Subject: potting machine for small transformers

Hello,

We supply complete assembly lines to makers of surface-mount transformers. Our lines lack a floor-standing machine that doses two-part resin into trays of parts. We would take 120 a year. It is a mid-priced product: price matters, but so does uptime.

The outlet must cover 700 x 400 mm, with 200 mm of height travel, at 300 mm/s across and 150 mm/s up and down. It should land within 0.5 mm of a taught point. The head carries 6 kg and the work surface 30 kg of trays. The openings to be filled lie 30 to 150 mm above that surface, which must be level with our benches at 875 mm.

The resins are unfilled, up to 5 Pa s, with amine hardeners. We need any ratio from 1:1 to 10:1 and up to 10 cm³/s of resin. Each liquid needs at least 8 litres in store, stirred, and warmed from 20 to 50 °C within 90 minutes. The liquids may meet only in our throw-away bell-mouth mixer tubes, which have a 7/8-14 nut and reach 180 mm below the outlet.

Each place has a 220 V single-phase socket, from which you may draw 1100 W, and compressed air at 0.5 MPa in 8 mm tube. The machine works indoors, where resin gets spilt. It may take up 1950 mm of width, 1200 mm of depth and 2100 mm of height, and weigh 350 kg empty. Two people must be able to move it over a level floor.

An emergency stop must end all motion, heating and dosing. If power or air fails, the head must not drop and resin must not run out. We fit our own light curtain round the working area.

Please send us a proposal.

Regards,
Line equipment purchasing

**Design reasoning**

## What the trays and the resin ask for

Three load cases size the machine:

- **Bridge.** I estimate 35 kg of moving parts plus 6 kg of payload. At 3 m/s² that takes 41 × 3 = 123 N, and about 30 N of friction.
- **Head.** 3 kg plus 6 kg hangs on the vertical axis, so 88 N must be held when power fails.
- **Resin.** At 10 cm³/s and 5 Pa s, a hose of 8 mm bore loses 128 × 5 × 10⁻⁵ / (π × 0.008⁴) = 5 bar per metre. Nearly 4 m of hose and the narrower fittings bring that to about 28 bar, so the liquid side must work at 30 bar, and stand the 40 bar at which the pumps' relief valves open, which is to be tested.

## Which parts should move

| Choice | Taken | Alternative | Why it loses |
|---|---|---|---|
| Front to back | Bridge moves over a fixed table | Table moves | At 3 m/s² the surface of freshly poured resin tends to tilt by atan(3/9.81) = 17° |
| Bridge drive | One motor, a half shaft to each side | A motor at each side | Second motor and driver; the sides can lose step and rack the bridge |
| Beam | Closed 70 × 125 section | Same walls, open | Twists about 100 times as much: 27 N m at mid-span would move the mixer's tip by 1.9 mm |
| Height | Ball screw, 10 mm lead | Belt, 100 mm a turn | 88 N × 15.9 mm = 1.4 N m just to hold; the motor has 1.3 |
| Metering | Two gear pumps | Timed air pressure | 10 % more viscosity in one liquid shifts the ratio by about 10 % |
| Hoses | Loop from a mast | In the cable chain | The chain's 65 mm radius is only six hose diameters |

The main cabinet is 1150 wide and 830 deep. A 450 mm bay at its right holds tanks above pumps. A sheet-steel partition under the table keeps these liquids from the electrics.

## Keeping the bridge square

Each side has a 20 mm rail on a riser 25 mm thick and 170 mm high. The motor hangs under the table, so no shaft crosses the trays. Its belts rise through slots, which a 6 mm kerb protects from spilt resin.

At 100 mm a turn, the rated 185 N needs 2.9 N m from a motor of 8.5 N m holding torque. With the carriage in the middle, each 12 mm half shaft then carries 1.5 N m. The right one is loaded over about 480 mm and winds up by 0.07 mm at the belt; the left one, over about 170 mm, by 0.03 mm. The bridge lags unevenly by about 0.04 mm, and by about 0.07 mm with the carriage at the right end. Clamp couplings let it be squared at assembly.

The beam spans 1000 mm between saddles. With 181 N at its middle and I = 4.9 × 10⁶ mm⁴ it sags FL³/48EI = 0.01 mm.

## Carriage and head

The carriage reaches round the beam's cover above and below, so the cover needs no slot in its front. It moves 18.5 kg: 56 N at 3 m/s² plus about 20 N of friction, against 90 N rated. That is 1.4 N m from a 2.3 N m motor. A 608 bearing beyond the pulley shares the belt's pull.

The Z screw turns at 900 rpm for 150 mm/s. Lifting takes 9 × (9.81 + 3) = 115 N and some friction, against 400 N rated. A ball screw runs back under load, so the motor has a power-off brake.

## Two liquids, one ratio

Each pump gives 3 cm³ a turn, so 200 rpm is 10 cm³/s. At 10:1 the other turns at 20 rpm. At 28 bar a pump needs 3 × 10⁻⁶ × 2.8 × 10⁶ / 2π = 1.3 N m; its geared motor is rated 4 N m. The pumps stand below the tanks and are fed through 12 mm bores, so they stay flooded.

A tank of 266 mm bore and 180 mm height holds 10 litres. Eight litres and 12 kg of steel take about 22 kJ/K, so a 250 W band needs 44 minutes for 30 K, without losses.

The valve keeps the streams apart to the end of the outlet. Air at 0.5 MPa on 141 mm² pushes each needle up with 70 N, against its spring. If the air fails, a spring pushes it shut with 30 N and holds it there with 20 N. At 30 bar the liquid pushes back with 37 N on an open needle, until the return valves relieve it, and with 16 N on a shut one. The liquid seals of valve and tanks are EPDM, since amines attack NBR and FKM.

## Making 120 a year

This volume pays for drilling jigs and a die for the beam's extrusion, but not for moulds or press tools.

| Pieces | Material | Process | What it asks of the shape |
|---|---|---|---|
| Frame, guard, mast | S235 tube, mostly 40 × 40 × 2 | Sawn, welded | Straight cuts and 45° mitres |
| Doors, panels, covers | DC01, 1.2 and 1.5 mm | Laser-cut, mostly folded | Inside radius equal to the thickness, relieved corners |
| Backplate | Galvanised DX51D, 2 mm | Laser-cut, folded | Pressed-in nuts |
| Table | 6061-T6, 10 mm | Laser-cut, drilled in a jig | Flat outline |
| Risers | 6061-T6 | Routed | Rail seat and ledge cut in one set-up |
| Beam | 6063-T6 extrusion | Rail seats milled | Seats and rail holes in one clamping |
| Carriage and Z plates | 6061-T6 | Milled | Two set-ups, edge holes in a jig |
| Valve body, outlet, tanks | 304 | Milled; turned; rolled and welded | Seats reamed with the dowel holes |
| Needles | 420 | Turned, hardened, ground | Plain cylinder with a point |
| Half shafts | C45 | Sawn, ground | One diameter |

Bought: guides, belts, ball screw, motors, drivers, pumps, chains, instruments, other valves, feet and casters.

## Cables and hoses

Gantry cables rise through a duct into a 60 mm chain for Y and go on in a 50 mm chain for X. Motors and sensors have plugs. Four braided hoses, a feed and a return for each liquid, loop from the mast to the carriage; two short ones follow the head.

## Assembly and service

1. Weld and coat the frame; fit feet, casters and the lower doors.
2. Lower in the backplate, then fit pumps and tanks.
3. Build the risers and the right half shaft on the table, screw it down, and hang the Y motor and the left half shaft.
4. Add Y guides, belts and housing covers, then the beam, carriage, Z unit and head.
5. Fit the console, tank box and panels, then the hoses, which run through the rear panel. Test earth, stop circuit and ratio.

The outlet comes off with four M3 screws for cleaning. The beam's cover slides out sideways.

## Check against the brief

| Target | Verdict |
|---|---|
| 700 × 400 × 200 mm travel | Met only in nominal sizes, buffer to buffer (across: 866 − 166 = 700), with no reserve for tolerances or for stopping short of the buffers; stops or buffers must give way, by an amount still to be worked out |
| 300 and 150 mm/s | Met by calculation |
| Within 0.5 mm | To be tested; the figures above leave out the belts' stretch |
| 6 kg on the head | Drive forces met; stiffness of guides and head to be tested |
| 30 kg on the table | Met; about 0.4 mm sag at its middle |
| Openings at 30 to 150 mm, 180 mm mixer | Met: the tip covers 21 to 221 mm, and at least 185 mm stays free under Z unit and head plate |
| Surface at 875 mm | Met: frame 865 + table 10 = 875 mm, levelled on the feet |
| 1:1 to 10:1 | Pump speeds allow it; accuracy to be tested |
| 10 cm³/s at 5 Pa s | Not met: an estimated 28 bar to the outlet leaves 30 − 28 = 2 bar for the mixer's own loss before the 30 bar cut-out. Feed hoses of 10 mm bore must save 3 bar per metre (5 × 0.8⁴ = 2); a larger clamp, and loops that suit their bending radius over the whole travel, have to be worked out |
| 8 litres each, stirred | Met, 10 litres gross |
| 50 °C in 90 minutes | To be tested |
| Mixer thread, streams apart | Met as drawn: 7/8-14 thread, and a 4 mm bore for each liquid to the outlet's end; the fit of its 19 mm nose in your tubes has to be tried on a sample, which we still need from you |
| Amine hardeners | EPDM seals chosen for valve and tanks; seals of pumps and bought valves and aluminium tees to be tested; hose ends, hose elbows and safety valves are of stainless steel, since amines and their vapour can crack brass under stress |
| 220 V, 1100 W; air at 0.5 MPa in 8 mm tube | Air met; power not shown: budgeted at 600 W for drives and controls and 500 W for heaters, but 48 × 10 + 24 × 5 = 600 W is the supplies' output, without their losses or the stirrers. A limit on heating while the drives run has to be worked out, and the draw is to be measured |
| 1950 × 1200 × 2100 mm | Met at rest with hoses of 8 mm bore: about 1740 × 1080 × 1905; height of the wider hoses' loops, at rest and in motion, to be tested |
| 350 kg | Estimated 300 kg; to be weighed |
| Moved by two people | Four 150 kg casters; push to be tested |
| Emergency stop | Cuts drives, stirrers and heaters, applies the Z brake and shuts the valve; to be tested |
| Power or air failure | The brake must hold 88 N × 10 mm / 2π = 0.14 N m; its torque has yet to be specified, and the hold tested; resin not met and still to be tested, since without air the springs can shut the needles only after the pressure has fallen from 30 bar. Stronger springs, whose wire has to be worked out, must press with over 37 N plus the seals' friction down to the seat; with 10 N more when open, as now, the air's 70 N lifts the needles only if that friction stays under (70 − 37 − 10) / 2 = 11.5 N, which is to be measured |
| Mid-priced, with good uptime | Not costed: parts and labour have to be priced before release; the lives of pumps, needle seals and hose loops are to be tested |

Trade-offs I accept:

- The bridge's slide plates stay at least 25 mm from the slots' ends, as ISO 13854 asks for fingers. With the head fully down at the far left, an air valve mounted 14 mm lower would pass only 14 mm above the rail housing; where it sits, 14 + 14 − 2 = 26 mm remain over the housing's screw heads, which stand 2 mm proud. The light curtain must still cover that place; its connection to the safety relay isn't drawn yet.
- The front tank's lid is wider than the opening above it, so the box's top must be unscrewed before that lid comes out.
- Filled resins would wear the gear pumps.

The model that follows does not yet show the wider hoses, the stronger springs, a reserve of travel, the brake's torque, the limit on heating or the light curtain's connection. We will not release it for building until all six are in.

design.py (build123d, millimetres) builds the pieces and their assembly, and ends with product, the parts list, where each made piece names the folder of its shop programs. Its other words: bodies: what moves as one, the first standing still; joins: how the copies of a body hold; joints: a tree, each at 0 in the pose drawn; stops: copies that meet at the end of a range; loops: pins that close a linkage; couples: gears, screws, belts and cables; springs: their two ends; cables: drawn only; order: each copy with the way it comes from, and how far; show: about six seconds of the product at work; slack: loose by nature, but captive; along: threaded on before the wire is fixed; carries: the load of its use; yearly: how many are made in a year; spec: the ratings, loads, sizes and flows of such a product; drives: what moves each axis; tools: tool points with their payload; unit: two parts of one bought reducer or screw; tolerances: datums, sizes and fits that matter, by piece. Part 1 of 6:

FILE: design.py
"""Floor-standing two-part potting machine: a 700 x 400 x 200 gantry on a welded cabinet that holds tanks, pumps and controls."""

import math
from collections import defaultdict
from contextlib import contextmanager
from itertools import product as grid

from build123d import *


RIGHT, BACK, UP = Vector(1, 0, 0), Vector(0, 1, 0), Vector(0, 0, 1)
LEFT, FRONT, DOWN = -RIGHT, -BACK, -UP
BOTH = (-1, 1)
CUT = Mode.SUBTRACT

# Threads: pitch and tap drill by major diameter; clearance holes; counterbores; heads of cap and button screws
G18, G12, MIXER_THREAD = 9.73, 20.96, 22.2  # G1/8, G1/2 and 7/8-14 UNF
PITCH = {3: 0.5, 4: 0.7, 5: 0.8, 6: 1, 8: 1.25, 16: 2, G18: 0.907, G12: 1.814, MIXER_THREAD: 1.814}
TAP_DRILL = {3: 2.5, 4: 3.3, 5: 4.2, 6: 5, 8: 6.8, 16: 14, G18: 8.8, G12: 19}
CLEAR = {3: 3.4, 4: 4.5, 5: 5.5, 6: 6.6, 8: 9}
COUNTERBORE, COUNTERSINK, LEAD_IN = {4: 8, 5: 9.5, 6: 11}, 13.5, 0.5
CAP_HEAD = {3: (5.5, 2.5), 4: (7, 3), 5: (8.5, 4), 6: (10, 5), 8: (13, 6)}
CLINCH = {3: (4.2, 6.3, 1.5), 4: (5.4, 7.9, 2), 5: (6.4, 8.7, 2)}  # self-clinching nuts, in sheet: hole, body and height
RIVET_NUT = {4: (6, 3, 8), 5: (7, 3.5, 9)}  # flush rivet nuts, in tube: hole, and the depths between which the thread lies
BUTTON_HEAD = {3: (5.7, 1.65, 2), 4: (7.6, 2.2, 2.5)}

# Cabinet; the origin lies on the floor under its front left corner
WIDTH, MAIN, DEPTH = 1600, 1150, 830
BAY, MIDDLE = WIDTH - MAIN, MAIN / 2
TUBE, BOX_TUBE, POST_TUBE, TUBE_WALL, TUBE_R = 40, 30, 25, 2, 3
BASE_Z, FRAME_TOP, TABLE_T, BAY_TOP = 95, 865, 10, 535
SILL, LINTEL, TABLE_TOP = BASE_Z + TUBE, FRAME_TOP - TUBE, FRAME_TOP + TABLE_T
TABLE_CHAMFER = 0.5
DOOR_RAIL_Z = 722  # behind the console
BETWEEN = MIDDLE - 1.5 * TUBE  # clear width between two posts
INSIDE = DEPTH - 2 * TUBE
BOX_H = TABLE_TOP - BAY_TOP
BOX_OPENING = 290
FLOOR_T, DECK_T, FLOOR_EDGE = 2, 3, 25
FLOOR_TOP = SILL + FLOOR_T
PLATE_T = 8  # foot, caster and table pads
FEET = list(grid((65, WIDTH - 65), (55, DEPTH - 55)))
CASTERS = list(grid((172, 1343), (70, DEPTH - 70)))
CASTER_HOLES = list(grid((-24, 24), (-24, 24), [0]))
TAB, TAB_HOLE, TAB_T = 32, 17, 4
SKIN, COVER, GAP = 1.2, 1.5, 2.5  # doors and panels; covers; gap round a door or panel
DOOR_DEPTH, PANEL_DEPTH = 20, 15
HINGE_IN, HINGE_BACK = 24.5, 10  # pivot from the post and from the front face
SHOULDER, LONG_SHOULDER = 4, 8  # of the pivot screws; a door's upper one is long, to take up the welded opening's tolerance
LATCH_IN, LATCH_RISE, LATCH_CUT = 57, 24, (22, 76)
LOCK_IN, LOCK_Z = 45, 685
PAWL_W, PAWL_T, PAWL_PLAY = 24, 6, 0.6  # play: behind the post
REGULATOR_X, REGULATOR_Z, GAUGE_DROP = 1047, (476, 295), 80
RECESS_Y, RECESS_Z, RECESS_W, RECESS_H, RECESS_DEPTH = 375, 525, 194, 200, 50
CORD_GLAND, DRAIN_GLAND = (40, 55), (-45, 55)  # in the recess's back wall
SMALL_RECESS, SMALL_RECESS_DEPTH, AIR_RECESS, LOW_RECESS = (120, 80), 30, (380, 715), (335, 272)  # places: y, z
# The middle door's stay: its pivot from the door's, its pin on the floor, and how high it lies above the floor
STAY_SWING, STAY_ARM, STAY_PIN, STAY_RISE, STAY_W, STAY_T, STAY_SLOT = 100, 130, Vector(930, 70), 4, 16, 2, 6.3
FAN_Y, FAN_Z, FAN_HOLES = 125, 522, list(grid((-52.5, 52.5), (-52.5, 52.5), [0]))
MAIN_SWITCH_Y, MAIN_SWITCH_Z, MAIN_SWITCH_CUT = 573, 368, (22, 40)
PENDANT_GLAND_Y, PENDANT_GLAND_Z = 250, 795
HOSE_EXIT_X, HOSE_EXIT_Z, HOSE_EXIT_D = 690, 740, 60
PARTITION_PORTS = [(480, 300), (480, 640)]  # y, z
PORT_D = 50

# Guard, mast and what stands on them
GUARD_OUT, GUARD_L, GUARD_TOP = 128, 945, 1155
MAST_X, MAST_TOP, HOSE_CLAMP_Z = 485, 1708, 1680
HOSE_D, SUCTION_D, FITTING_BORE, SUCTION_BORE = 11, 17, 6, 12  # PTFE in braid: 5/16 inch (bore 8) and, 1/2 inch
HOSE_CLAMP_W, HOSE_CLAMP_D, HOSE_CLAMP_H = 50, 34, 40
HOSE_PITCH, LINER, LINER_SQUEEZE = 14, 30, 1  # the rubber insert round the four hoses
HOSE_CLAMP_HOLES = list(grid((-20, 20), [0], (-13, 13)))
HOSE_CLAMP_X = MAST_X + TUBE + 1 + HOSE_CLAMP_W / 2
LAMP_Y, LAMP_HOLES = 790, 20
PENDANT_X, PENDANT_SHOULDER, HOLDER_T, HOLDER_HOLES = -68, 856, 2, (-8, 18)
HOLDER_HALF, HOLDER_D, HOLDER_LIP = 39, 46, 28  # the lips begin beside the keys, and bear on the case

# Console: places are x and the distance up the sloping face
CONSOLE_FLAT, CONSOLE_DROP, CONSOLE_SKIRT, CONSOLE_LEAN = 32, 122, 30, 34
CONSOLE_OUT = CONSOLE_FLAT + CONSOLE_DROP * math.tan(math.radians(CONSOLE_LEAN))
CONSOLE_H = CONSOLE_DROP + CONSOLE_SKIRT
CONSOLE_LUGS, LUG, LUG_HOLES = (22, MIDDLE, MAIN - 22), 20, 9
ROW = 76
SPEED_X, SPEED_CUT, SPEED_HOLES = (80, 159, 238), (52, 80), 45
HEAT_X, ROCKER_X, TIMER_X, DIN_CUT, ROCKER_CUT = (326, 427), (376, 477), (612, 695), (45, 45), (11, 28)
SENSOR_X, SENSOR_ROWS, SENSOR_CUT = 532, (101, 52), (30, 30)
SCREEN_X, SCREEN_CUT, STOP_X, POWER_X = 823, (132, 72), 982, 1081

# Guides (15 and 20 mm profile rails): rail width, height, screw, counterbore depth; block width, height, length, holes along and across
RAIL = {15: (15, 15, 4, 5.3), 20: (20, 17.5, 5, 8.5)}
BLOCK = {15: (34, 28, 61.4, 26, 26), 20: (44, 30, 77.5, 36, 32)}
RAIL_PITCH, LEDGE = 60, 2.5  # a rail is pushed against a ledge that is milled with its seat
# Motors: hole square, pilot, screw; belts HTD 5M x 15 on 20 teeth (100 mm a turn) and HTD 3M x 9 on 30 teeth
NEMA = {57: (47.14, 38.1, 4), 86: (69.6, 73, 5)}
PULLEY_D, PULLEY_W, HUB, BELT_W, BELT_BACK, TRAVEL_A_TURN = 30.7, 20, 8, 15, 1.7, 100
Z_PULLEY_D, Z_PULLEY_W, Z_BELT_W, Z_BELT_BACK, Z_LEAD = 27.9, 13, 9, 1.2, 10
Z_SCREW_END, Z_FLAT = 6, 0.5  # the screw's end for an FK8 support, whose M8 x 1 lock nut passes over it; depth of the pulleys' flats
HUB_Z = (PULLEY_W + HUB) / 2
CLAMP_L, CLAMP_W, JAW_T = 40, 27, 5
CLAMP_HOLES = list(grid((-15, 15), (-10, 10), [0]))
BUFFER, Z_BUFFER, SENSOR_L = 5, 15, 50
WIDE_BUFFER_D, WIDE_STUD, WIDE_STUD_L = 20, 6, 10  # the buffers of bridge and carriage
HOME_GAP, HOME_AHEAD = 1.5, 10  # a plate passes a home switch's face at this gap, and trips it this far before the buffer
BEARING_SEAT, BEARING_W, BEARING_SHOULDER, JOURNAL = 21.99, 7, 18, 7.97  # for a 608 bearing: M7 seat, and a shaft that slips in
STUB, PLUG_L, PLUG_ARM = 7, 28, (22, 16)  # M8 and M12 connectors: socket, straight plug, reach and height of an angled one
SPACER_D, SPACER_NOSE, SPACER_BORE = 18, 13, 8.4  # under an idler

# Y axis: two housings; u runs from a housing's middle toward the machine's
HOUSING_X, HOUSING_W, HOUSING_H = 75, 100, 220
HOUSING_FRONT, HOUSING_LEAN, HOUSING_REAR = 95, 50, 825
HOUSING_IN = HOUSING_W - 2 * COVER
SLOT_FRONT, SLOT_Z = 230, 197
END_T, RISER_T, RISER_H, RISER_U = 12, 25, 170, -14
RISER_FRONT, RISER_REAR = 227, HOUSING_REAR - END_T
RISER_MID = (RISER_FRONT + RISER_REAR) / 2
Y_RAIL_L = 576
RISER_SCREWS, RISER_DOWELS, RISER_END_SCREWS = (260, 430, 580, 720), (300, 780), (30, 130)
COVER_SPACERS = [(500, 157), (700, 157), (350, 80), (650, 80)]  # y, height
FRONT_COVER_SCREWS, REAR_COVER_SCREWS, TOP_COVER_U = (161,), (20, 191), 36
BELT_U, IDLER_Z, IDLER_Y = 28, 158, (280, 760)
# Under the table a motor with two shaft ends turns a half shaft to each side
SHAFT_Y, SHAFT_Z, SHAFT_D, SHAFT_PLAY, SHAFT_END_U, SHAFT_SEAT = IDLER_Y[1], 775, 12, 0.02, -22, 2.5
HANGER_U, HANGER_T, HANGER_HOLES, BEARING_HOLES, MOTOR_HANGER_HOLES = 7, 12, 15, 24, (-36, 12)
Y_MOTOR_X, Y_MOTOR_L, Y_MOTOR_SHAFTS, SHAFT_GAP = 360, 134, (42, 32), 6
COUPLING_X = {1: Y_MOTOR_X - Y_MOTOR_SHAFTS[0] - SHAFT_GAP / 2, -1: Y_MOTOR_X + Y_MOTOR_L + Y_MOTOR_SHAFTS[1] + SHAFT_GAP / 2}
TABLE_SCREW_U, TABLE_SCREW_Y, WIRE_HOLE_Y, WIRE_HOLE_D, DUCT_Y, DUCT_Z, DUCT_W = 8, (350, 625), 180, 20, 704, 45, 58
# Ways for the gantry's cables: length, width, corner
TABLE_WINDOW, SIDE_WINDOW, TRAY_WINDOW, BEAM_WINDOW, TABLE_WINDOW_U = (16, 58, 4), (54, 30, 6), (40, 52, 4), (44, 38, 8), 9
KERB_U, KERB_Y, KERB_W, KERB_T = 47, (506, 802), 8, 6  # round the table's slots
NOSE_SCREW, DOWEL_IN = (30, 114), 6  # u and y; how deep a dowel stands in the table
DOWEL_SLOT_L, DOWEL_SLOT_W, DOWEL_SLOT_DEPTH = 10, 6.03, 15  # in a riser's foot, for its rear dowel
BUTTON_PANEL, BUTTON_PANEL_MID, BUTTON_PANEL_HOLES = (88, 172), 130, list(grid((-37, 37), (-78, 78), [0]))
SQUARE_BUTTONS, BLANKS, ROUND_BUTTONS = list(grid((-20, 20), (44, 1))), [(-20, -46), (20, -46)], [(0, 42), (0, -36)]
FOOT_Y, FOOT_W, FOOT_L, SLIDE_T, SADDLE_H = 715, 130, 176, 10, 40
FOOT_Z = TABLE_TOP + RISER_H + BLOCK[20][1]
Y_BLOCKS, FOOT_HOLES = (-45, 45), list(grid((-58.5, 58.5), (-56, 56), [0]))
FINGER_GAP, FOOT_NOSE_W = 25, 76  # the slide plate's corners are cut back, so that it stops this far from a slot's end (ISO 13854)
Y_TRAVEL = 400
Y_RANGE = [RISER_REAR - BUFFER - FOOT_L / 2 - FOOT_Y - Y_TRAVEL, RISER_REAR - BUFFER - FOOT_L / 2 - FOOT_Y]
Y_BELT_TOP = TABLE_TOP + IDLER_Z + PULLEY_D / 2
TRAY_X, TRAY_Y, TRAY_Z, TRAY_SCREWS = -65, (256, 935), 1000, (290, 560, 790)

# X axis: the bridge
BRIDGE_X, BRIDGE_FRONT, BRIDGE_H = 5, 615, 125
BRIDGE_Z = FOOT_Z + SLIDE_T + SADDLE_H
BRIDGE_MID, BRIDGE_TOP = BRIDGE_Z + BRIDGE_H / 2, BRIDGE_Z + BRIDGE_H
BEAM_FACE, BEAM_D, BEAM_WALL, BEAM_REAR_WALL, BEAM_TOP_WALL, BEAM_END_T = 680, 70, 8, 5, 6, 8
BEAM_X, BEAM_REAR = BRIDGE_X + COVER + BEAM_END_T, BEAM_FACE + BEAM_D
BEAM_PORTS = list(grid((BEAM_FACE + 7, BEAM_REAR - 7), (BRIDGE_Z + 7, BRIDGE_TOP - 7)))
BEAM_SCREWS = list(grid((-30, 30), (-15, 15), [0]))  # from a saddle's middle
BRIDGE_LIP, BRIDGE_COVER_SCREWS = 22, [(x, BRIDGE_FRONT + 13, BRIDGE_TOP) for x in (BEAM_X - BEAM_END_T / 2, MAIN - BEAM_X + BEAM_END_T / 2)]
X_RAIL_L, X_RAIL_Z, X_BLOCKS, X_TRAVEL = 876, (-40, 40), (-52, 52), 700
RAIL_HOLE_ZONE = 0.2  # position tolerance of the X rails' threads in the beam
X_MOTOR_X, X_IDLER_X, X_BELT_Y = 55, 1085, BEAM_FACE - 14.5
X_MOUNT_W, X_MOUNT_GAP, X_MOUNT_D, X_MOUNT_WALL = 60, 39, 35, 9  # of the X pulley's outer bearing
STOP_L, STOP_SCREWS, STOP_SINK, STOP_BUFFER_Z = 24, 6, 6, 8
BOX_X, BOX_TOP, BOX_DEPTH, BOX_SPACERS = (-18, 103), 1275, 50, [(93, 1172), (93, 1228), (-6, 1262)]
CARRIAGE_X, CARRIAGE_W, CARRIAGE_T, ARM_W, ARM_T = 292, 166, 12, 84, 12
CARRIAGE_FACE = BEAM_FACE - BLOCK[15][1] - CARRIAGE_T
ARM_Z = [s * (BRIDGE_H / 2 + 2 + ARM_T / 2) for s in BOTH]
ARM_REAR_SCREWS, ARM_FRONT_SCREWS, X_CLAMP_H, X_CLAMP_SCREWS = 33, 20, 14, 9
X_RANGE = [MIDDLE - X_TRAVEL / 2 - CARRIAGE_X, MIDDLE + X_TRAVEL / 2 - CARRIAGE_X]

# Cable chains
LINK, LINK_H, BEND_LINKS, X_UPPER_LINKS, Y_UPPER_LINKS, CHAIN_END, CHAIN_FLOOR = 30, 22, 7, 13, 12, 34, 3
CHAIN_RISE = LINK / math.tan(math.pi / 2 / BEND_LINKS)
CHAIN_HOLES = [(-24, -12), (-24, 12)]
X_CHAIN_W, X_CHAIN_Y, X_CHAIN_FIXED, X_CHAIN_BEND, X_CHAIN_LINKS, X_CHAIN_FEED = 50, 722, 388, 718, 8, 326
Y_CHAIN_W, Y_CHAIN_X, Y_CHAIN_FIXED, Y_CHAIN_BEND, Y_CHAIN_LINKS = 60, -30, 630, 355, 8
X_CHAIN_END = X_CHAIN_BEND - X_UPPER_LINKS * LINK
Y_CHAIN_END = Y_CHAIN_BEND + Y_UPPER_LINKS * LINK
X_CHAIN_SHELF = BRIDGE_TOP + CHAIN_RISE
Y_CHAIN_ROOF = TRAY_Z + COVER + CHAIN_RISE + LINK_H

# Z axis; x runs from the carriage's middle
Z_W, Z_FRONT, Z_BACK, Z_BOTTOM, Z_TOP, Z_PLATE = 130, 540, 607, 1086, 1483, 10
Z_IN = Z_W - 2 * COVER
Z_FACE, Z_DECK, CAP_T, HOOD_REAR, HOOD_BOTTOM = Z_BACK - Z_PLATE, 1430, 3, 690, 1293
Z_RAIL_X, Z_RAIL_L, Z_RAIL_MID, Z_TRAVEL = (-38, 38), 300, 1255, 200
Z_MOTOR_PLAY, Z_MOTOR_RISE, Z_MOUNT_WALL, Z_MOTOR_WINDOW = 1.5, 7, 5, 61  # play: in the holes of its mount, to set the belt
Z_MOUNT_HOLES = list(grid((-37.5, 37.5), (-22, 22), [0]))
Z_SCREW_Y, Z_CENTRES, Z_END_SCREWS = 581.5, 67.5, 45
SUPPORT_HOLES = list(grid((-12.4, 12.4), (-12.4, 12.4), [0]))
NUT_HOLES = list(grid((-13.9, 13.9), (-8, 8), [0]))
SLIDER_Z, SLIDER_H, SLIDER_T, SLIDER_W, NUT_BRACKET_T, NUT_BRACKET_SCREWS = 1311, 82, 12, 160, 12, 19
SLIDER_FACE = Z_FACE - BLOCK[15][1] - SLIDER_T
SLIDER_MID, SLIDER_TOP, Z_STOP_X = SLIDER_Z + SLIDER_H / 2, SLIDER_Z + SLIDER_H, 48
Z_HOME_X, Z_FLAG_W, Z_FLAG_H = -55, 16, 27  # a tongue on the slider passes the home switch
Z_HOME_Z = SLIDER_TOP + Z_FLAG_H - HOME_AHEAD
Z_COVER_SCREWS = [(Z_FRONT + 9, Z_BOTTOM + 5), (Z_FRONT + 9, Z_DECK + 5)]
HOOD_SCREWS = [(Z_FACE + 5, 1120), (Z_FACE + 5, 1340), (662, Z_DECK + 5)]
PILLARS = list(grid((-55, 55), (574, 679)))
HOOD_PORT, SHELF_SCREWS = (-44, 1392), [(8, 1358), (30, 1358)]
TEE_X, TEE_Y, TEE_H, TEE_PORTS, TEE_SCREWS = 45, 640, 26, (-10, 18), (-23, 4)  # what joins the hoses

# Head and dispensing valve
HEAD_FACE, HEAD_T, HEAD_Z, HEAD_STEP, HEAD_TOP, HEAD_LOWER_W = 522, 10, 1260, 1309, 1419, 130
CHEEK_X, CHEEK_T, HEAD_SCREWS, CHEEK_SCREWS = 74, 12, (1319, 1348, 1377, 1406), (1333.5, 1362.5, 1391.5)
VALVE_W, VALVE_D, VALVE_Z = 42, 40, 1290
BODY_H, SPACER_H, CYLINDER_H, VALVE_CAP_H, CAP_GASKET_T = 34, 14, 32, 8, 0.5
VALVE_Y, VALVE_MOUNT, VALVE_TIES = HEAD_FACE - VALVE_D / 2, (12.7, 9), list(grid((-15.5, 15.5), (-14.5, 14.5), [0]))
NEEDLE_X, NEEDLE_D, SEAT_D, SEAT_Z, PORT_Z, STROKE = 9, 4, 3, 16, 24, 3
PISTON_D, PISTON_H, PISTON_Z, CYLINDER_FLOOR, AIR_PORTS = 14, 10, 60, 5, (8.5, 26.5)
GLAND_D, GLAND_H, PISTON_GROOVE = 6.5, 1.9, 11.5  # for O-rings 4 x 1.5 and 11 x 1.5
NEEDLE_PLAY, PISTON_PLAY, NEEDLE_THREAD, NEEDLE_RELIEF, PISTON_THREAD = 0.05, 0.1, 5.7, (2.3, 1.1), 6.5
VALVE_DOWEL, VALVE_DOWEL_OUT, VALVE_DOWELS = 4, 5, [(0, -14, 0), (0, 14, 0)]  # they line up seats, guides and bores
VALVE_DOWEL_SLIP = VALVE_DOWEL + 0.03  # the dowels are tight in the spacer, and slip into body and cylinder
# A closing spring on each piston: 3.4 N/mm, 20 N shut and 30 N open
SPRING_D, SPRING_WIRE, SPRING_COILS, SPRING_FREE, SPRING_POCKET, PISTON_BOSS = 10, 1, 4, 18.5, 2, (7.6, 2)
SPRING_FITTED = BODY_H + SPACER_H + CYLINDER_H + CAP_GASKET_T + SPRING_POCKET - PISTON_Z - PISTON_H
OUTLET_FLANGE, OUTLET_PLAY, OUTLET_IN, OUTLET_OUT, OUTLET_NOSE, OUTLET_BORES, OUTLET_RELIEF = 36, 0.08, 5, 14, 19, 6.5, (19.6, 3.15)
OUTLET_SCREWS, OUTLET_SEAL_X, OUTLET_GLAND = list(grid((-7, 7), (-12.5, 12.5), [0])), 7.5, (10, 1.15)  # for O-rings 7 x 1.5
SOLENOID_X, SOLENOID_Z, SOLENOID_W, SOLENOID_T, SOLENOID_HOLES = -128, 1348, 35, 22, [(-5, -19), (-5, 19)]  # fully down, it leaves room for fingers over the rail housing

# Tanks and pumps
TANK_X, TANK_Y = MAIN + BAY / 2, (BAY / 2, 625)
TANK_D, TANK_H, TANK_WALL, TANK_FLANGE, TANK_BOLTS = 270, 180, 2, 314, 147
TANK_BOTTOM_T, TANK_RING_T, GASKET_T, LID_T = 5, 6, 2, 10
LID_Z = TANK_BOTTOM_T + TANK_H + TANK_RING_T + GASKET_T
TANK_RISE = 4  # on insulating washers
TANK_Z = BAY_TOP + TANK_RISE
FILLER, FILLER_BORE, FILLER_H, FERRULE_D = (45, -84), 60, 90, 77.5  # clamp ferrule 2 1/2 inch, ISO 2852
LID_PORTS = {"return": (-85, 50), "air": (-85, -50), "level": (100, 0), "safety": (60, 80)}
STIRRER_HOLES, STIRRER_SHAFT, STIRRER_FLAT = list(grid((-24.7, 24.7), (-24.7, 24.7), [0])), 32, 14  # the flat ends 10 below the seal
STIRRER_PILOT, STIRRER_SEAT, STIRRER_PILOT_H, SEAL_D, SEAL_W, LID_PASSAGE, LID_THREAD = 24, 24.05, 3, 18, 5, 12, 5.6
PADDLE_D, PADDLE_L, PADDLE_BORE, SOCKET_D, SOCKET_L = 16, 160, 24, 30, 20
PUMP_X, PUMP_AXIS, PUMP_SPAN, PUMP_WALL, PUMP_FEET = TANK_X - 60, 45, 86, 3, list(grid((-20, 20), (-32, 32), [0]))
DECK_PORTS, DECK_PORT_D = [(MAIN + 58, 100), (MAIN + 58, 520)], 44
FILTER_Y, FILTER_Z = 330, 480

# Backplate behind the left door: x and z of what stands on it
BACKPLATE_Y, BACKPLATE_X, BACKPLATE_TOP, BACKPLATE_T = 560, 90, 700, 2
BACKPLATE_FEET, BACKPLATE_EARS, BACKPLATE_LIP = (130, 500), (220, 640), 16
DRIVER_X, DRIVER_Z, DRIVER_HOLES = (125, 175, 225, 275, 325), 620, 56
CONTROLLER_X, CONTROLLER_HOLES = 455, list(grid((-72, 72), (-45, 45), [0]))
BOARD_X, BOARD_Z, BOARD_L, BOARD_W, BOARD_T, BOARD_R, BOARD_RISE = 175, 450, 130, 80, 1.6, 2, 6
BOARD_HOLES = [*grid((-60, 60), (-35, 35), [0]), (-4, 18, 0), (9, -22, 0)]
# Its plugs: x, and the upper (1) or lower (-1) edge
BOARD_PLUGS = {"24 V": (-45, 1), "brake": (-27, 1), "solenoid": (-11, 1), "lamp": (12, 1), "x home": (-42, -1), "y home": (-23, -1), "z home": (-4, -1), "controller": (30, -1)}
DIN_RAILS = {"upper": (400, 450, 280), "lower": (320, 270, 420)}  # x, z, length
# Earth points, each in its own piece's coordinates
BACKPLATE_EARTH, PARTITION_EARTH, RECESS_EARTH, CONSOLE_EARTH = (110, 175), (470, 190), (0, -70), (490, -60)
TANK_EARTH, LID_EARTH = Vector(TANK_BOLTS, 0).rotate(Axis.Z, 200), (-110, 0)


# ---------------------------------------------------------------- features

def lay(origin, x_dir, z_dir):
    return Plane(origin=origin, x_dir=x_dir, z_dir=z_dir).location


def aim(spot, way):
    """A place at spot whose z axis points along way."""
    return Plane(origin=spot, z_dir=way).location


def moved(spots, x=0, y=0, z=0):
    return [Vector(spot) + Vector(x, y, z) for spot in spots]


def row(length, pitch=RAIL_PITCH):
    """The holes of a rail, from its middle."""
    count = int((length - 20) // pitch) + 1
    return [(k - (count - 1) / 2) * pitch for k in range(count)]


def ring(radius, count, start=0, z=0):
    return [Vector(radius, 0, z).rotate(Axis.Z, start + 360 * k / count) for k in range(count)]


def square(side, z=0):
    return list(grid((-side / 2, side / 2), (-side / 2, side / 2), [z]))


def block(x0, x1, y0, y1, z0, z1, mode=Mode.ADD):
    with Locations(((x0 + x1) / 2, (y0 + y1) / 2, (z0 + z1) / 2)):
        Box(abs(x1 - x0), abs(y1 - y0), abs(z1 - z0), mode=mode)


def rounds(spots, way, d, length, mode=Mode.ADD):
    with Locations(*[aim(spot, way) for spot in spots]):
        Cylinder(d / 2, length, align=(Align.CENTER, Align.CENTER, Align.MIN), mode=mode)


def holes(spots, way, d, depth):
    rounds(spots, way, d, depth, CUT)


def drilled(spots, way, d, depth):
    """Blind holes that end in the drill's point."""
    holes(spots, way, d, depth)
    with Locations(*[aim(Vector(spot) + way * depth, way) for spot in spots]):
        Cone(d / 2, 0, 0.3 * d, align=(Align.CENTER, Align.CENTER, Align.MIN), mode=CUT)


def tapped(spots, way, size, depth):
    """Blind threads; the tap drill goes three pitches further."""
    holes(spots, way, size, depth)
    drilled(spots, way, TAP_DRILL[size], depth + 3 * PITCH[size])


def counterbored(spots, way, size, through, sink=None):
    holes(spots, way, CLEAR[size], through)
    holes(spots, way, COUNTERBORE[size], sink or size + 0.5)


def lead_in(spots, way, d):
    with Locations(*[aim(spot, way) for spot in spots]):
        Cone(d / 2 + LEAD_IN, d / 2, LEAD_IN, align=(Align.CENTER, Align.CENTER, Align.MIN), mode=CUT)


def seats(spots, way, d, depth):
    """Bores that a bearing, a pilot or a piston enters."""
    holes(spots, way, d, depth)
    lead_in(spots, way, d)


def slab(w, h, z0, z1, r=0, at=((0, 0),), mode=Mode.ADD):
    """A rectangle with rounded corners, from z0 to z1, at each place."""
    with BuildSketch(Plane.XY.offset(z0)) as outline:
        with Locations(*[tuple(spot)[:2] for spot in at]):
            RectangleRounded(w, h, r) if r else Rectangle(w, h)
    extrude(outline.sketch, z1 - z0, dir=UP, mode=mode)


def outline(points, r=0):
    with BuildSketch() as shape:
        Polygon(*points, align=None)
        if r:
            fillet(shape.vertices(), r)
    return shape.sketch


def prism(section, plane, length, mode=Mode.ADD):
    extrude(plane * section, length, dir=plane.z_dir, mode=mode)


def turned(profile, mode=Mode.ADD):
    """A profile of radius and height, revolved about z."""
    revolve(Plane.XZ * outline(profile), Axis.Z, mode=mode)


def hexagon(across, z0, z1, mode=Mode.ADD):
    with BuildSketch(Plane.XY.offset(z0)) as flats:
        RegularPolygon(across / 2, 6, major_radius=False)
    extrude(flats.sketch, z1 - z0, dir=UP, mode=mode)


def side_view(x):
    """The plane at x in which sections are drawn as y and z."""
    return Plane.YZ.offset(x)


def front_view(y):
    """The plane at y in which sections are drawn as x and z; it extrudes toward the front."""
    return Plane.XZ.offset(-y)


def folded(points, t):
    """The section of a folded sheet: points run along one face, the metal lies to their left, the inside radius is t."""
    points = [Vector(*p) for p in points]
    ways = [(b - a).normalized() for a, b in zip(points, points[1:])]
    lefts = [Vector(-way.Y, way.X) for way in ways]
    shifts = [lefts[0], *[(p + q) / (1 + p.dot(q)) for p, q in zip(lefts, lefts[1:])], lefts[-1]]
    others = [p + shift * t for p, shift in zip(points, shifts)]
    with BuildSketch() as section:
        Polygon(*points, *reversed(others), align=None)
        for k in range(1, len(points) - 1):
            outer, inner = (points[k], others[k])[:: 1 if ways[k - 1].cross(ways[k]).Z > 0 else -1]
            fillet(section.vertices().sort_by_distance(outer)[0], 2 * t)
            fillet(section.vertices().sort_by_distance(inner)[0], t)
    return section.sketch


def flange(middle, out, rise, length, height, t, relief=True):
    """A square flange on a sheet's edge. middle: on the sharp outside corner; out: away from the sheet; rise: the way it stands."""
    plane = Plane(origin=middle, x_dir=out, z_dir=out.cross(rise))
    prism(outline([(-2 * t, -t), (t, -t), (t, 2 * t), (-2 * t, 2 * t)]), plane.offset(-length / 2), length, CUT)
    if relief:
        slot = max(t, 1.5)
        with BuildSketch(Plane(origin=Vector(middle) - rise * t, x_dir=out, z_dir=rise)) as reliefs:
            with Locations(*[(0, s * (length + slot) / 2) for s in BOTH]):
                SlotOverall(5 * t + slot, slot)
        extrude(reliefs.sketch, 3 * t, dir=rise, mode=CUT)
    prism(folded([(-3 * t, 0), (0, 0), (0, height)], t), plane.offset(-length / 2), length)


def pan(w, h, depth, t, sides=(LEFT, RIGHT, FRONT, BACK)):
    """A sheet with its face at z = 0 and flanges toward -z that run into notched corners."""
    notch = 2 * t + 0.6
    slab(w, h, -t, 0)
    slab(2 * notch, 2 * notch, -t, 0, at=grid((-w / 2, w / 2), (-h / 2, h / 2)), mode=CUT)
    for side in sides:
        flange((side.X * w / 2, side.Y * h / 2, 0), side, DOWN, (h if side.X else w) - 2 * notch, depth, t, relief=False)


# ---------------------------------------------------------------- welded frame

def tube(length, size=TUBE, mitres=(False, False)):
    """Square tube along x; a mitre leaves the side at y = 0 long."""
    with BuildSketch(side_view(0)) as section:
        with Locations((size / 2, size / 2)):
            RectangleRounded(size, size, TUBE_R)
            RectangleRounded(size - 2 * TUBE_WALL, size - 2 * TUBE_WALL, TUBE_R - TUBE_WALL, mode=CUT)
    extrude(section.sketch, length, dir=RIGHT)
    for mitred, end, inward in zip(mitres, (0, length), (1, -1)):
        if mitred:
            waste = outline([(end - inward, -1), (end + inward * (size + 1), size + 1), (end - inward, size + 1)])
            prism(waste, Plane.XY.offset(-1), size + 2, CUT)


def plain_tube(length, size=TUBE, mitres=(False, False)):
    with BuildPart() as part:
        tube(length, size, mitres)
    return part.part


MITRED = (True, True)


def make_base_front_rail():
    with BuildPart() as part:
        tube(WIDTH, mitres=MITRED)
        pivots = (TUBE + HINGE_IN, MAIN - TUBE - HINGE_IN, WIDTH - TUBE - HINGE_IN)
        holes([(x, HINGE_BACK, TUBE) for x in pivots], DOWN, RIVET_NUT[5][0], TUBE_WALL)
    return part.part


def make_base_rear_rail():
    return plain_tube(WIDTH, mitres=MITRED)


def make_side_rail():
    return plain_tube(DEPTH, mitres=MITRED)


def make_top_rail():
    return plain_tube(MAIN, mitres=MITRED)


def make_cross_rail():
    return plain_tube(INSIDE)


def make_post():
    return plain_tube(LINTEL - SILL)


def make_bay_post():
    return plain_tube(BAY_TOP - TUBE - SILL)


def make_door_rail():
    with BuildPart() as part:
        tube(BETWEEN)
        holes([(x, HINGE_BACK, 0) for x in (HINGE_IN, BETWEEN - HINGE_IN)], UP, RIVET_NUT[5][0], TUBE_WALL)
    return part.part


def make_bay_front_rail():
    with BuildPart() as part:
        tube(BAY, mitres=(False, True))
        holes([(BAY - TUBE - HINGE_IN, HINGE_BACK, 0)], UP, RIVET_NUT[5][0], TUBE_WALL)
    return part.part


def make_bay_rear_rail():
    return plain_tube(BAY, mitres=(True, False))


def make_guard_rail():
    return plain_tube(GUARD_L, mitres=MITRED)


def make_lamp_rail():
    with BuildPart() as part:
        tube(GUARD_L, mitres=MITRED)
        holes([(GUARD_L - LAMP_Y + s * LAMP_HOLES, 0, TUBE / 2) for s in BOTH], BACK, RIVET_NUT[4][0], TUBE_WALL)
        holes([(GUARD_L - LAMP_Y, 0, TUBE / 2)], BACK, 10, TUBE)
    return part.part


def make_guard_post():
    return plain_tube(GUARD_TOP - LINTEL, mitres=MITRED)


def make_guard_arm():
    return plain_tube(GUARD_OUT - TUBE)


def make_pendant_arm():
    with BuildPart() as part:
        tube(GUARD_OUT - TUBE)
        holes([(GUARD_OUT - TUBE + PENDANT_X + x, 0, TUBE / 2) for x in HOLDER_HOLES], BACK, RIVET_NUT[4][0], TUBE_WALL)
    return part.part


def make_mast_rail():
    return plain_tube(MAST_X + GUARD_OUT - TUBE)  # behind the table and the bridge


def make_mast_arm():
    return plain_tube(GUARD_L - TUBE - DEPTH)


def make_mast():
    with BuildPart() as part:
        tube(MAST_TOP - LINTEL)
        holes([(HOSE_CLAMP_Z - LINTEL + z, TUBE, TUBE / 2) for z in (-12, 12)], FRONT, RIVET_NUT[5][0], TUBE_WALL)
    return part.part


def make_tray_post():
    return plain_tube(TRAY_Z - FRAME_TOP, POST_TUBE)


def make_box_rail():
    return plain_tube(BAY, BOX_TUBE, MITRED)


def make_box_door_rail():
    with BuildPart() as part:
        tube(BAY, BOX_TUBE, MITRED)
        holes([(x, HINGE_BACK, BOX_TUBE) for x in (BOX_TUBE + HINGE_IN, BAY - BOX_TUBE - HINGE_IN)], DOWN, RIVET_NUT[5][0], TUBE_WALL)
    return part.part


def make_box_post():
    return plain_tube(BOX_H - 2 * BOX_TUBE, BOX_TUBE)


def make_foot_plate():
    with BuildPart() as part:
        slab(90, 90, 0, PLATE_T, 4)
        holes([(0, 0, 0)], UP, 17, PLATE_T)
    return part.part


def make_caster_plate():
    with BuildPart() as part:
        slab(80, 110, 0, PLATE_T, 4)
        holes(CASTER_HOLES, UP, 6, PLATE_T)
    return part.part


def make_table_pad():
    """Stands out from a top rail, flush with it"""
    with BuildPart() as part:
        reach = HOUSING_X + TABLE_SCREW_U - TUBE
        block(-reach, 14, -20, 20, -PLATE_T, 0)
        fillet(part.edges().filter_by(Axis.Z).group_by(Axis.X)[-1], 5)
        holes([(0, 0, 0)], DOWN, 8, PLATE_T)
    return part.part


def make_tab():
    """Fills a corner of an opening: it takes a panel's screw, stops a door or holds the box down."""
    with BuildPart() as part:
        prism(outline([(4, 0), (TAB, 0), (TAB, 20), (20, TAB), (0, TAB), (0, 4)]), Plane.XY.offset(-TAB_T), TAB_T)
        holes([(TAB_HOLE, TAB_HOLE, 0)], DOWN, 4, TAB_T)
    return part.part


def make_console_lug():
    with BuildPart() as part:
        slab(34, LUG, -LUG / 2, LUG / 2)
        holes([(s * LUG_HOLES, 0, LUG / 2) for s in BOTH], DOWN, 4, LUG)
    return part.part


def make_floor():
    with BuildPart() as part:
        block(FLOOR_EDGE, WIDTH - FLOOR_EDGE, FLOOR_EDGE, DEPTH - FLOOR_EDGE, 0, FLOOR_T)
        posts = grid((TUBE / 2, MIDDLE, MAIN - TUBE / 2, WIDTH - TUBE / 2), (TUBE / 2, DEPTH - TUBE / 2))
        slab(TUBE + 8, TUBE + 8, 0, FLOOR_T, 2, posts, CUT)
        holes([spot for y in TANK_Y for spot in moved(PUMP_FEET, PUMP_X, y)], UP, CLINCH[5][0], FLOOR_T)
        holes([(x, BACKPLATE_Y - BACKPLATE_LIP, 0) for x in BACKPLATE_FEET] + [STAY_PIN], UP, CLINCH[5][0], FLOOR_T)
    return part.part


def make_partition():
    """Keeps the liquids from the electrics; drawn as y and z"""
    with BuildPart() as part:
        block(TUBE, DEPTH - TUBE, FLOOR_TOP, FRAME_TOP, -FLOOR_T / 2, FLOOR_T / 2)
        slab(40, 2 * (FRAME_TOP - SHAFT_Z + 20), -1, 1, 10, [(SHAFT_Y - 4, FRAME_TOP)], CUT)
        holes([(y, z, -1) for y, z in PARTITION_PORTS], UP, PORT_D, FLOOR_T)
        holes([(BACKPLATE_Y - BACKPLATE_LIP, z, -1) for z in BACKPLATE_EARS], UP, CLINCH[5][0], FLOOR_T)
        holes([(FILTER_Y + y, FILTER_Z + 30, -1) for y in (-14, 14)], UP, CLINCH[4][0], FLOOR_T)
        holes([(*PARTITION_EARTH, -1)], UP, 4, FLOOR_T)
    return part.part


def box_feet():
    """The tabs that hold the box down lie in the corners of its lower ring."""
    return moved(square(BAY - 2 * BOX_TUBE - 2 * TAB_HOLE), TANK_X, BAY / 2)


def make_deck():
    with BuildPart() as part:
        block(MAIN, WIDTH - TUBE, TUBE, DEPTH - TUBE, -DECK_T, 0)
        holes([(TANK_X, y, 0) for y in TANK_Y], DOWN, 46, DECK_T)
        holes([spot for y in TANK_Y for spot in moved(ring(TANK_BOLTS, 4, 45), TANK_X, y)], DOWN, CLEAR[5], DECK_T)
        holes([(x, y, 0) for x, y in DECK_PORTS], DOWN, DECK_PORT_D, DECK_T)
        holes(box_feet(), DOWN, CLEAR[4], DECK_T)
    return part.part


# ---------------------------------------------------------------- panels and doors: x to the right, y up, z outward

def panel_holes(w, h):
    return list(grid((TAB_HOLE - w / 2, w / 2 - TAB_HOLE), (TAB_HOLE - h / 2, h / 2 - TAB_HOLE), [0]))


def panel(w, h):
    """For an opening w by h; its flanges stop short of the tabs."""
    slab(w - 2 * GAP, h - 2 * GAP, -SKIN, 0, 2)
    for side in (LEFT, RIGHT, FRONT, BACK):
        middle = (side.X * (w / 2 - GAP), side.Y * (h / 2 - GAP), 0)
        flange(middle, side, DOWN, (h if side.X else w) - 2 * (TAB + 8), PANEL_DEPTH, SKIN)
    holes(panel_holes(w, h), DOWN, CLEAR[4] + 0.5, SKIN)


def plain_panel(w, h):
    with BuildPart() as part:
        panel(w, h)
    return part.part


LEFT_WALL, REAR_WALL, RIGHT_WALL = (INSIDE, LINTEL - SILL), (BETWEEN, LINTEL - SILL), (INSIDE, LINTEL - BAY_TOP)
BAY_SIDE, BAY_FRONT = (INSIDE, BAY_TOP - TUBE - SILL), (BAY - TUBE, BAY_TOP - TUBE - SILL)
BOX_SIDE, BOX_LID = (BAY - 2 * BOX_TUBE, BOX_H - 2 * BOX_TUBE), (BAY - 2 * BOX_TUBE, BAY - 2 * BOX_TUBE)
MAIN_DOOR = (BETWEEN, DOOR_RAIL_Z - SILL)


def on_left_panel(y, z):
    return Vector(DEPTH / 2 - y, z - (SILL + LINTEL) / 2, 0)


def make_left_panel():
    with BuildPart() as part:
        panel(*LEFT_WALL)
        slab(RECESS_W - 2 * SKIN, RECESS_H - 2 * SKIN, -SKIN, 0, 2, [on_left_panel(RECESS_Y, RECESS_Z)], CUT)
        slab(*[size - 2 * SKIN for size in SMALL_RECESS], -SKIN, 0, 2, [on_left_panel(*spot) for spot in (AIR_RECESS, LOW_RECESS)], CUT)
        slab(*[size + 0.4 for size in MAIN_SWITCH_CUT], -SKIN, 0, at=[on_left_panel(MAIN_SWITCH_Y, MAIN_SWITCH_Z)], mode=CUT)
        fan = on_left_panel(FAN_Y, FAN_Z)
        holes([fan], DOWN, 114, SKIN)
        holes(moved(FAN_HOLES, fan.X, fan.Y), DOWN, CLEAR[4], SKIN)
        holes([on_left_panel(PENDANT_GLAND_Y, PENDANT_GLAND_Z)], DOWN, 16.4, SKIN)
    return part.part


def make_recess():
    """Welded behind the left panel's window; the cord is coiled in it."""
    with BuildPart() as part:
        pan(RECESS_W, RECESS_H, RECESS_DEPTH, SKIN)
        holes([(*CORD_GLAND, 0), (*DRAIN_GLAND, 0)], DOWN, 16.4, SKIN)
        holes([(*RECESS_EARTH, 0)], DOWN, 4, SKIN)
    return part.part


def make_small_recess():
    """The upper one holds the air inlet; the lower one's hole is plugged."""
    with BuildPart() as part:
        pan(*SMALL_RECESS, SMALL_RECESS_DEPTH, SKIN)
        holes([(0, 0, 0)], DOWN, 16.4, SKIN)
    return part.part


def make_rear_panel():
    with BuildPart() as part:
        panel(*REAR_WALL)
        holes([((MAIN + MIDDLE - TUBE / 2) / 2 - HOSE_EXIT_X, HOSE_EXIT_Z - (SILL + LINTEL) / 2, 0)], DOWN, HOSE_EXIT_D, SKIN)
    return part.part


def make_vent_panel():
    with BuildPart() as part:
        panel(*REAR_WALL)
        slab(70, 6, -SKIN, 0, 2.5, grid((-90, 0, 90), range(160, 260, 18)), CUT)  # the fan's air leaves here
    return part.part


def make_right_panel():
    return plain_panel(*RIGHT_WALL)


def make_bay_side_panel():
    return plain_panel(*BAY_SIDE)


def make_bay_rear_panel():
    return plain_panel(*BAY_FRONT)


def make_box_panel():
    return plain_panel(*BOX_SIDE)


def make_box_lid():
    with BuildPart() as part:
        panel(*BOX_LID)
        holes([(0, 0, 0)], DOWN, BOX_OPENING, SKIN)
    return part.part


def door(w, h, hinge_side, latch=True):
    """For an opening w by h, pivoted in its upper and lower flanges at the left (-1) or the right (1)."""
    pan(w - 2 * GAP, h - 2 * GAP, DOOR_DEPTH, SKIN)
    holes([(hinge_side * (w / 2 - HINGE_IN), -h / 2, -HINGE_BACK)], BACK, 6.4, h)
    if latch:
        slab(*[size + 0.4 for size in LATCH_CUT], -SKIN, 0, at=[(-hinge_side * (w / 2 - LATCH_IN), 0)], mode=CUT)


def make_left_door():
    with BuildPart() as part:
        door(*MAIN_DOOR, -1)
    return part.part


def on_middle_door(z):
    return Vector(REGULATOR_X - (MAIN - TUBE - BETWEEN / 2), z - (SILL + DOOR_RAIL_Z) / 2, 0)


def make_middle_door():
    with BuildPart() as part:
        door(*MAIN_DOOR, 1)
        holes([on_middle_door(z) for z in REGULATOR_Z], DOWN, 30.5, SKIN)
        holes([on_middle_door(z - GAUGE_DROP) for z in REGULATOR_Z], DOWN, 40.5, SKIN)
        holes([(BETWEEN / 2 - HINGE_IN - STAY_ARM, GAP - MAIN_DOOR[1] / 2, -HINGE_BACK)], BACK, CLINCH[5][0], SKIN)
    return part.part


def stay_pivot(swing):
    return Vector(MAIN - TUBE - HINGE_IN, HINGE_BACK) + (LEFT * STAY_ARM).rotate(Axis.Z, swing)


def make_door_stay():
    """The end of its slot stops the middle door before the regulators' knobs reach the post"""
    shut, full = [(STAY_PIN - stay_pivot(swing)).length for swing in (0, STAY_SWING)]
    first, last = shut - 4, full + 3
    with BuildPart() as part:
        with BuildSketch():
            with Locations((full / 2, 0)):
                SlotCenterToCenter(full, STAY_W)
            with Locations(((first + last) / 2, 0)):
                SlotOverall(last - first, STAY_SLOT, mode=CUT)
            Circle(STAY_SLOT / 2, mode=CUT)
        extrude(amount=STAY_T)
    return part.part


def make_bay_door():
    with BuildPart() as part:
        door(*BAY_FRONT, 1)
    return part.part


LOCK = Vector(LOCK_IN - BOX_SIDE[0] / 2, LOCK_Z - BAY_TOP - BOX_H / 2, 0)


def make_box_door():
    with BuildPart() as part:
        door(*BOX_SIDE, 1, latch=False)
        holes([LOCK], DOWN, 19.4, SKIN)
    return part.part


def pawl(reach):
    """Turns with a latch's square spindle and reaches 12 behind the post"""
    with BuildPart() as part:
        slab(reach + PAWL_W, PAWL_W, -PAWL_T, 0, 6, [(reach / 2, 0)])
        slab(8.2, 8.2, -PAWL_T, 0, mode=CUT)
    return part.part


def make_latch_pawl():
    return pawl(LATCH_IN)


def make_lock_pawl():
    return pawl(LOCK_IN)


# ---------------------------------------------------------------- console

CONSOLE_FACE = lay((0, -CONSOLE_OUT, TABLE_TOP - CONSOLE_DROP), RIGHT, FRONT.rotate(Axis.X, -CONSOLE_LEAN))
CONSOLE_SECTION = [(0, 0), (-CONSOLE_FLAT, 0), (-CONSOLE_OUT, -CONSOLE_DROP), (-CONSOLE_OUT, -CONSOLE_H), (0, -CONSOLE_H)]
CONSOLE_SCREWS = [(x + s * LUG_HOLES, -LUG / 2, 0) for x in CONSOLE_LUGS for s in BOTH]


def make_console():
    """Its origin is the table's upper front left corner."""
    face = Plane(Pos(0, 0, -TABLE_TOP) * CONSOLE_FACE)
    windows = [*[(x, ROW, SPEED_CUT) for x in SPEED_X], *[(x, ROW, DIN_CUT) for x in HEAT_X + TIMER_X],
               *[(x, ROW, ROCKER_CUT) for x in ROCKER_X], *[(SENSOR_X, up, SENSOR_CUT) for up in SENSOR_ROWS], (SCREEN_X, ROW, SCREEN_CUT)]
    with BuildPart() as part:
        prism(folded(CONSOLE_SECTION, COVER), side_view(0), MAIN)
        with BuildSketch(face):
            for x, up, (w, h) in windows:
                with Locations((x, up)):
                    Rectangle(w + 0.4, h + 0.4)
            with Locations((STOP_X, ROW)):
                Circle(22.4 / 2)
            with Locations((POWER_X, ROW)):
                Circle(16.4 / 2)
            with Locations(*[(x, ROW + s * SPEED_HOLES) for x in SPEED_X for s in BOTH]):
                Circle(CLINCH[3][0] / 2)
        extrude(amount=-COVER, mode=CUT)
        holes(CONSOLE_SCREWS, DOWN, CLEAR[4], CONSOLE_H)
        holes([(*CONSOLE_EARTH, -CONSOLE_H)], UP, 4, COVER)
    return part.part


def make_console_end():
    """Welded into each end of the console; drawn as y and z."""
    with BuildPart() as part:
        t, half = COVER, math.tan(math.radians(CONSOLE_LEAN / 2))
        top_corner = t * math.tan(math.radians((90 - CONSOLE_LEAN) / 2))
        inside = [(0, -t), (top_corner - CONSOLE_FLAT, -t), (t - CONSOLE_OUT, -CONSOLE_DROP - t * half), (t - CONSOLE_OUT, t - CONSOLE_H), (0, t - CONSOLE_H)]
        prism(outline(inside, 2), Plane.XY, COVER)
    return part.part


def make_pendant_holder():
    with BuildPart() as part:
        arm = [(HOLDER_LIP, -HOLDER_D), (HOLDER_HALF, -HOLDER_D), (HOLDER_HALF, 0)]
        prism(folded(arm + [(-x, y) for x, y in reversed(arm)], HOLDER_T), Plane.XY.offset(-22), 22)
        holes([(x, 0, LINTEL + TUBE / 2 - PENDANT_SHOULDER) for x in HOLDER_HOLES], FRONT, CLEAR[4], HOLDER_T)
    return part.part


def make_hose_clamp():
    """Its channel is shallower than the rubber insert, which it squeezes onto the hoses."""
    with BuildPart() as part:
        half = HOSE_CLAMP_H / 2
        block(-HOSE_CLAMP_W / 2, HOSE_CLAMP_W / 2, -HOSE_CLAMP_D, 0, -half, half)
        block(-LINER / 2, LINER / 2, LINER_SQUEEZE - LINER, 0, -half, half, CUT)
        holes(HOSE_CLAMP_HOLES, FRONT, CLEAR[4], HOSE_CLAMP_D)
    return part.part


def make_hose_clamp_plate():
    with BuildPart() as part:
        mast = MAST_X + TUBE / 2 - HOSE_CLAMP_X
        prism(outline([(mast - 15, -20), (HOSE_CLAMP_W / 2, -20), (HOSE_CLAMP_W / 2, 20), (mast - 15, 20)], 3), front_view(8), 8)
        holes(HOSE_CLAMP_HOLES, BACK, 4, 8)
        holes([(mast, 0, z) for z in (-12, 12)], BACK, CLEAR[5], 8)
    return part.part


# ---------------------------------------------------------------- table and Y axis

def across(side, u):
    """The x of a place u in the left (side 1) or right (side -1) housing."""
    return MIDDLE + side * (HOUSING_X + u - MIDDLE)

def make_table():
    with BuildPart() as part:
        block(0, MAIN, 0, DEPTH, -TABLE_T, 0)
        fillet(part.edges().filter_by(Axis.Z), 2)
        chamfer(part.edges().filter_by(Plane.XY), TABLE_CHAMFER)
        for side in BOTH:
            riser, belt = across(side, RISER_U), across(side, BELT_U)
            slab(20, 100, -TABLE_T, 0, 4, [(belt, 570)], CUT)
            slab(20, 24, -TABLE_T, 0, 4, [(belt, SHAFT_Y + PULLEY_D / 2)], CUT)
            holes([(riser, y, 0) for y in RISER_SCREWS], DOWN, CLEAR[8], TABLE_T)
            drilled([(riser, y, 0) for y in RISER_DOWELS], DOWN, 6, DOWEL_IN + 1)
            holes([(across(side, TABLE_SCREW_U), y, 0) for y in TABLE_SCREW_Y], DOWN, CLEAR[8], TABLE_T)
            holes([(across(side, HANGER_U), SHAFT_Y + s * HANGER_HOLES, 0) for s in BOTH], DOWN, CLEAR[6], TABLE_T)
            holes([(across(side, 0), WIRE_HOLE_Y, 0)], DOWN, WIRE_HOLE_D, TABLE_T)
            holes([(across(side, s * NOSE_SCREW[0]), NOSE_SCREW[1], 0) for s in BOTH], DOWN, CLEAR[4], TABLE_T)
        slab(*TABLE_WINDOW[:2], -TABLE_T, 0, TABLE_WINDOW[2], [(across(1, TABLE_WINDOW_U), DUCT_Y)], CUT)
        with Locations(*[(Y_MOTOR_X - HANGER_T / 2, SHAFT_Y + y, 0) for y in MOTOR_HANGER_HOLES]):
            CounterSinkHole(CLEAR[6] / 2, COUNTERSINK / 2, TABLE_T, 90)
    return part.part


def make_kerb():
    """Bedded in sealant against the riser, it keeps what is spilt on the table out of the slots."""
    with BuildPart() as part:
        riser, (front, rear) = RISER_U + RISER_T / 2, KERB_Y
        block(riser, KERB_U, front, rear, -KERB_T / 2, KERB_T / 2)
        block(riser, KERB_U - KERB_W, front + KERB_W, rear - KERB_W, -KERB_T / 2, KERB_T / 2, CUT)
        fillet(part.edges().filter_by(Axis.Z).filter_by_position(Axis.X, KERB_U - KERB_W - 1, KERB_U + 1), 3)
    return part.part


def make_riser():
    """Carries a Y rail."""
    with BuildPart() as part:
        half = RISER_T / 2
        block(-half, half, RISER_FRONT, RISER_REAR, 0, RISER_H)
        block(RAIL[20][0] / 2, half, RISER_FRONT, RISER_REAR, RISER_H, RISER_H + LEDGE)
        tapped([(0, RISER_MID + y, RISER_H) for y in row(Y_RAIL_L)], DOWN, 5, 13)
        tapped([(0, y, 0) for y in RISER_SCREWS], UP, 8, 18)
        drilled([(0, RISER_DOWELS[0], 0)], UP, 6, 16)
        with BuildSketch():
            with Locations((0, RISER_DOWELS[1])):
                SlotOverall(DOWEL_SLOT_L, DOWEL_SLOT_W, rotation=90)
        extrude(amount=DOWEL_SLOT_DEPTH, mode=CUT)
        for y, way in ((RISER_FRONT, BACK), (RISER_REAR, FRONT)):
            tapped([(0, y, z) for z in RISER_END_SCREWS], way, 6, 15)
        for s in BOTH:
            tapped([(s * half, y, z) for y, z in COVER_SPACERS], LEFT * s, 4, 8)
        with BuildSketch(side_view(-half)):
            with Locations((IDLER_Y[0], IDLER_Z)):
                SlotCenterToCenter(8, CLEAR[8])
            with Locations((IDLER_Y[1], IDLER_Z)):
                Circle(8 / 2)
            with Locations((DUCT_Y, DUCT_Z)):
                RectangleRounded(DUCT_W + 4, 30, 10)
        extrude(amount=RISER_T, mode=CUT)
    return part.part


NUT_T, NUT_REACH = 12, 22  # tension nut: thickness, and from the idler's screw to the end that the drawing screw enters
TENSION_U = RISER_U - RISER_T / 2 - NUT_T / 2
STOP_HEIGHT, Y_HOME_FACE = FOOT_Z + SLIDE_T / 2 - TABLE_TOP, FOOT_Z - HOME_GAP - TABLE_TOP
SWITCH_BLOCK_Z, SWITCH_BLOCK_T, SWITCH_BLOCK_SCREWS = 184, 12, (-9, 9)
Y_HOME_PORT_Z, Y_HOME_PORT_D = Y_HOME_FACE - SENSOR_L + STUB - PLUG_ARM[1], 16


def end_plate(cover_screws):
    """Closes an end of a riser and carries the covers; x is u."""
    top = HOUSING_H - COVER
    block(-HOUSING_IN / 2, HOUSING_IN / 2, -END_T / 2, END_T / 2, 0, top)
    holes([(RISER_U, -END_T / 2, z) for z in RISER_END_SCREWS], BACK, CLEAR[6], END_T)
    holes([(0, -END_T / 2, STOP_HEIGHT)], BACK, WIDE_STUD, END_T)
    for s in BOTH:
        tapped([(s * HOUSING_IN / 2, 0, z) for z in cover_screws], LEFT * s, 4, 8)
        tapped([(s * TOP_COVER_U, 0, top)], DOWN, 4, 8)


def make_front_end_plate():
    with BuildPart() as part:
        end_plate(FRONT_COVER_SCREWS)
        holes([(TENSION_U, -END_T / 2, IDLER_Z)], BACK, CLEAR[5], END_T)
        holes([(BELT_U + u, -END_T / 2, SWITCH_BLOCK_Z) for u in SWITCH_BLOCK_SCREWS], BACK, CLEAR[4], END_T)
        holes([(BELT_U, -END_T / 2, Y_HOME_PORT_Z)], BACK, Y_HOME_PORT_D, END_T)
    return part.part


def make_rear_end_plate():
    with BuildPart() as part:
        end_plate(REAR_COVER_SCREWS)
    return part.part


def make_switch_block():
    """Holds the Y home switch upright under the slide plate's way"""
    with BuildPart() as part:
        reach = BUFFER + HOME_AHEAD
        block(-14, 14, 0, reach + 10, -SWITCH_BLOCK_T / 2, SWITCH_BLOCK_T / 2)
        holes([(0, reach, -SWITCH_BLOCK_T / 2)], UP, 8, SWITCH_BLOCK_T)  # M8 x 1
        tapped([(u, 0, 0) for u in SWITCH_BLOCK_SCREWS], BACK, 4, 10)
    return part.part


def make_tension_nut():
    """Takes the screw of an idler, and is drawn along its slot by a second screw"""
    with BuildPart() as part:
        block(-10, NUT_REACH, -10, 10, 0, NUT_T)
        holes([(0, 0, 0)], UP, 8, NUT_T)
        tapped([(NUT_REACH, 0, NUT_T / 2)], LEFT, 5, 12)
    return part.part


def idler_spacer(length):
    with BuildPart() as part:
        bore, r, nose = SPACER_BORE / 2, SPACER_D / 2, SPACER_NOSE / 2
        turned([(bore, 0), (r, 0), (r, length - r + nose), (nose, length), (bore, length)])
    return part.part


Y_SPACER = BELT_U - RISER_U - RISER_T / 2 - PULLEY_W / 2 - 1
X_SPACER = BEAM_FACE - X_BELT_Y - PULLEY_W / 2 - 1


def make_y_idler_spacer():
    return idler_spacer(Y_SPACER)


def make_x_idler_spacer():
    return idler_spacer(X_SPACER)


def make_shaft_hanger():
    """Hangs under the table and carries the bearing of a half shaft, which lies along z"""
    with BuildPart() as part:
        block(-24, 24, -36, FRAME_TOP - SHAFT_Z, 0, HANGER_T)
        fillet(part.edges().filter_by(Axis.Z).group_by(Axis.Y)[0], 10)
        holes([(0, 0, 0)], UP, 18, HANGER_T)
        holes([(0, s * BEARING_HOLES, 0) for s in BOTH], UP, 6, HANGER_T)
        tapped([(s * HANGER_HOLES, FRAME_TOP - SHAFT_Z, HANGER_T / 2) for s in BOTH], FRONT, 6, 14)
    return part.part


def motor_seat(size, spot, way, depth, bore=holes):
    pitch, pilot, screw = NEMA[size]
    plane = Plane(origin=spot, z_dir=way)
    bore([spot], way, pilot + 0.1, depth)
    holes([plane.from_local_coords(corner) for corner in square(pitch)], way, CLEAR[screw], depth)
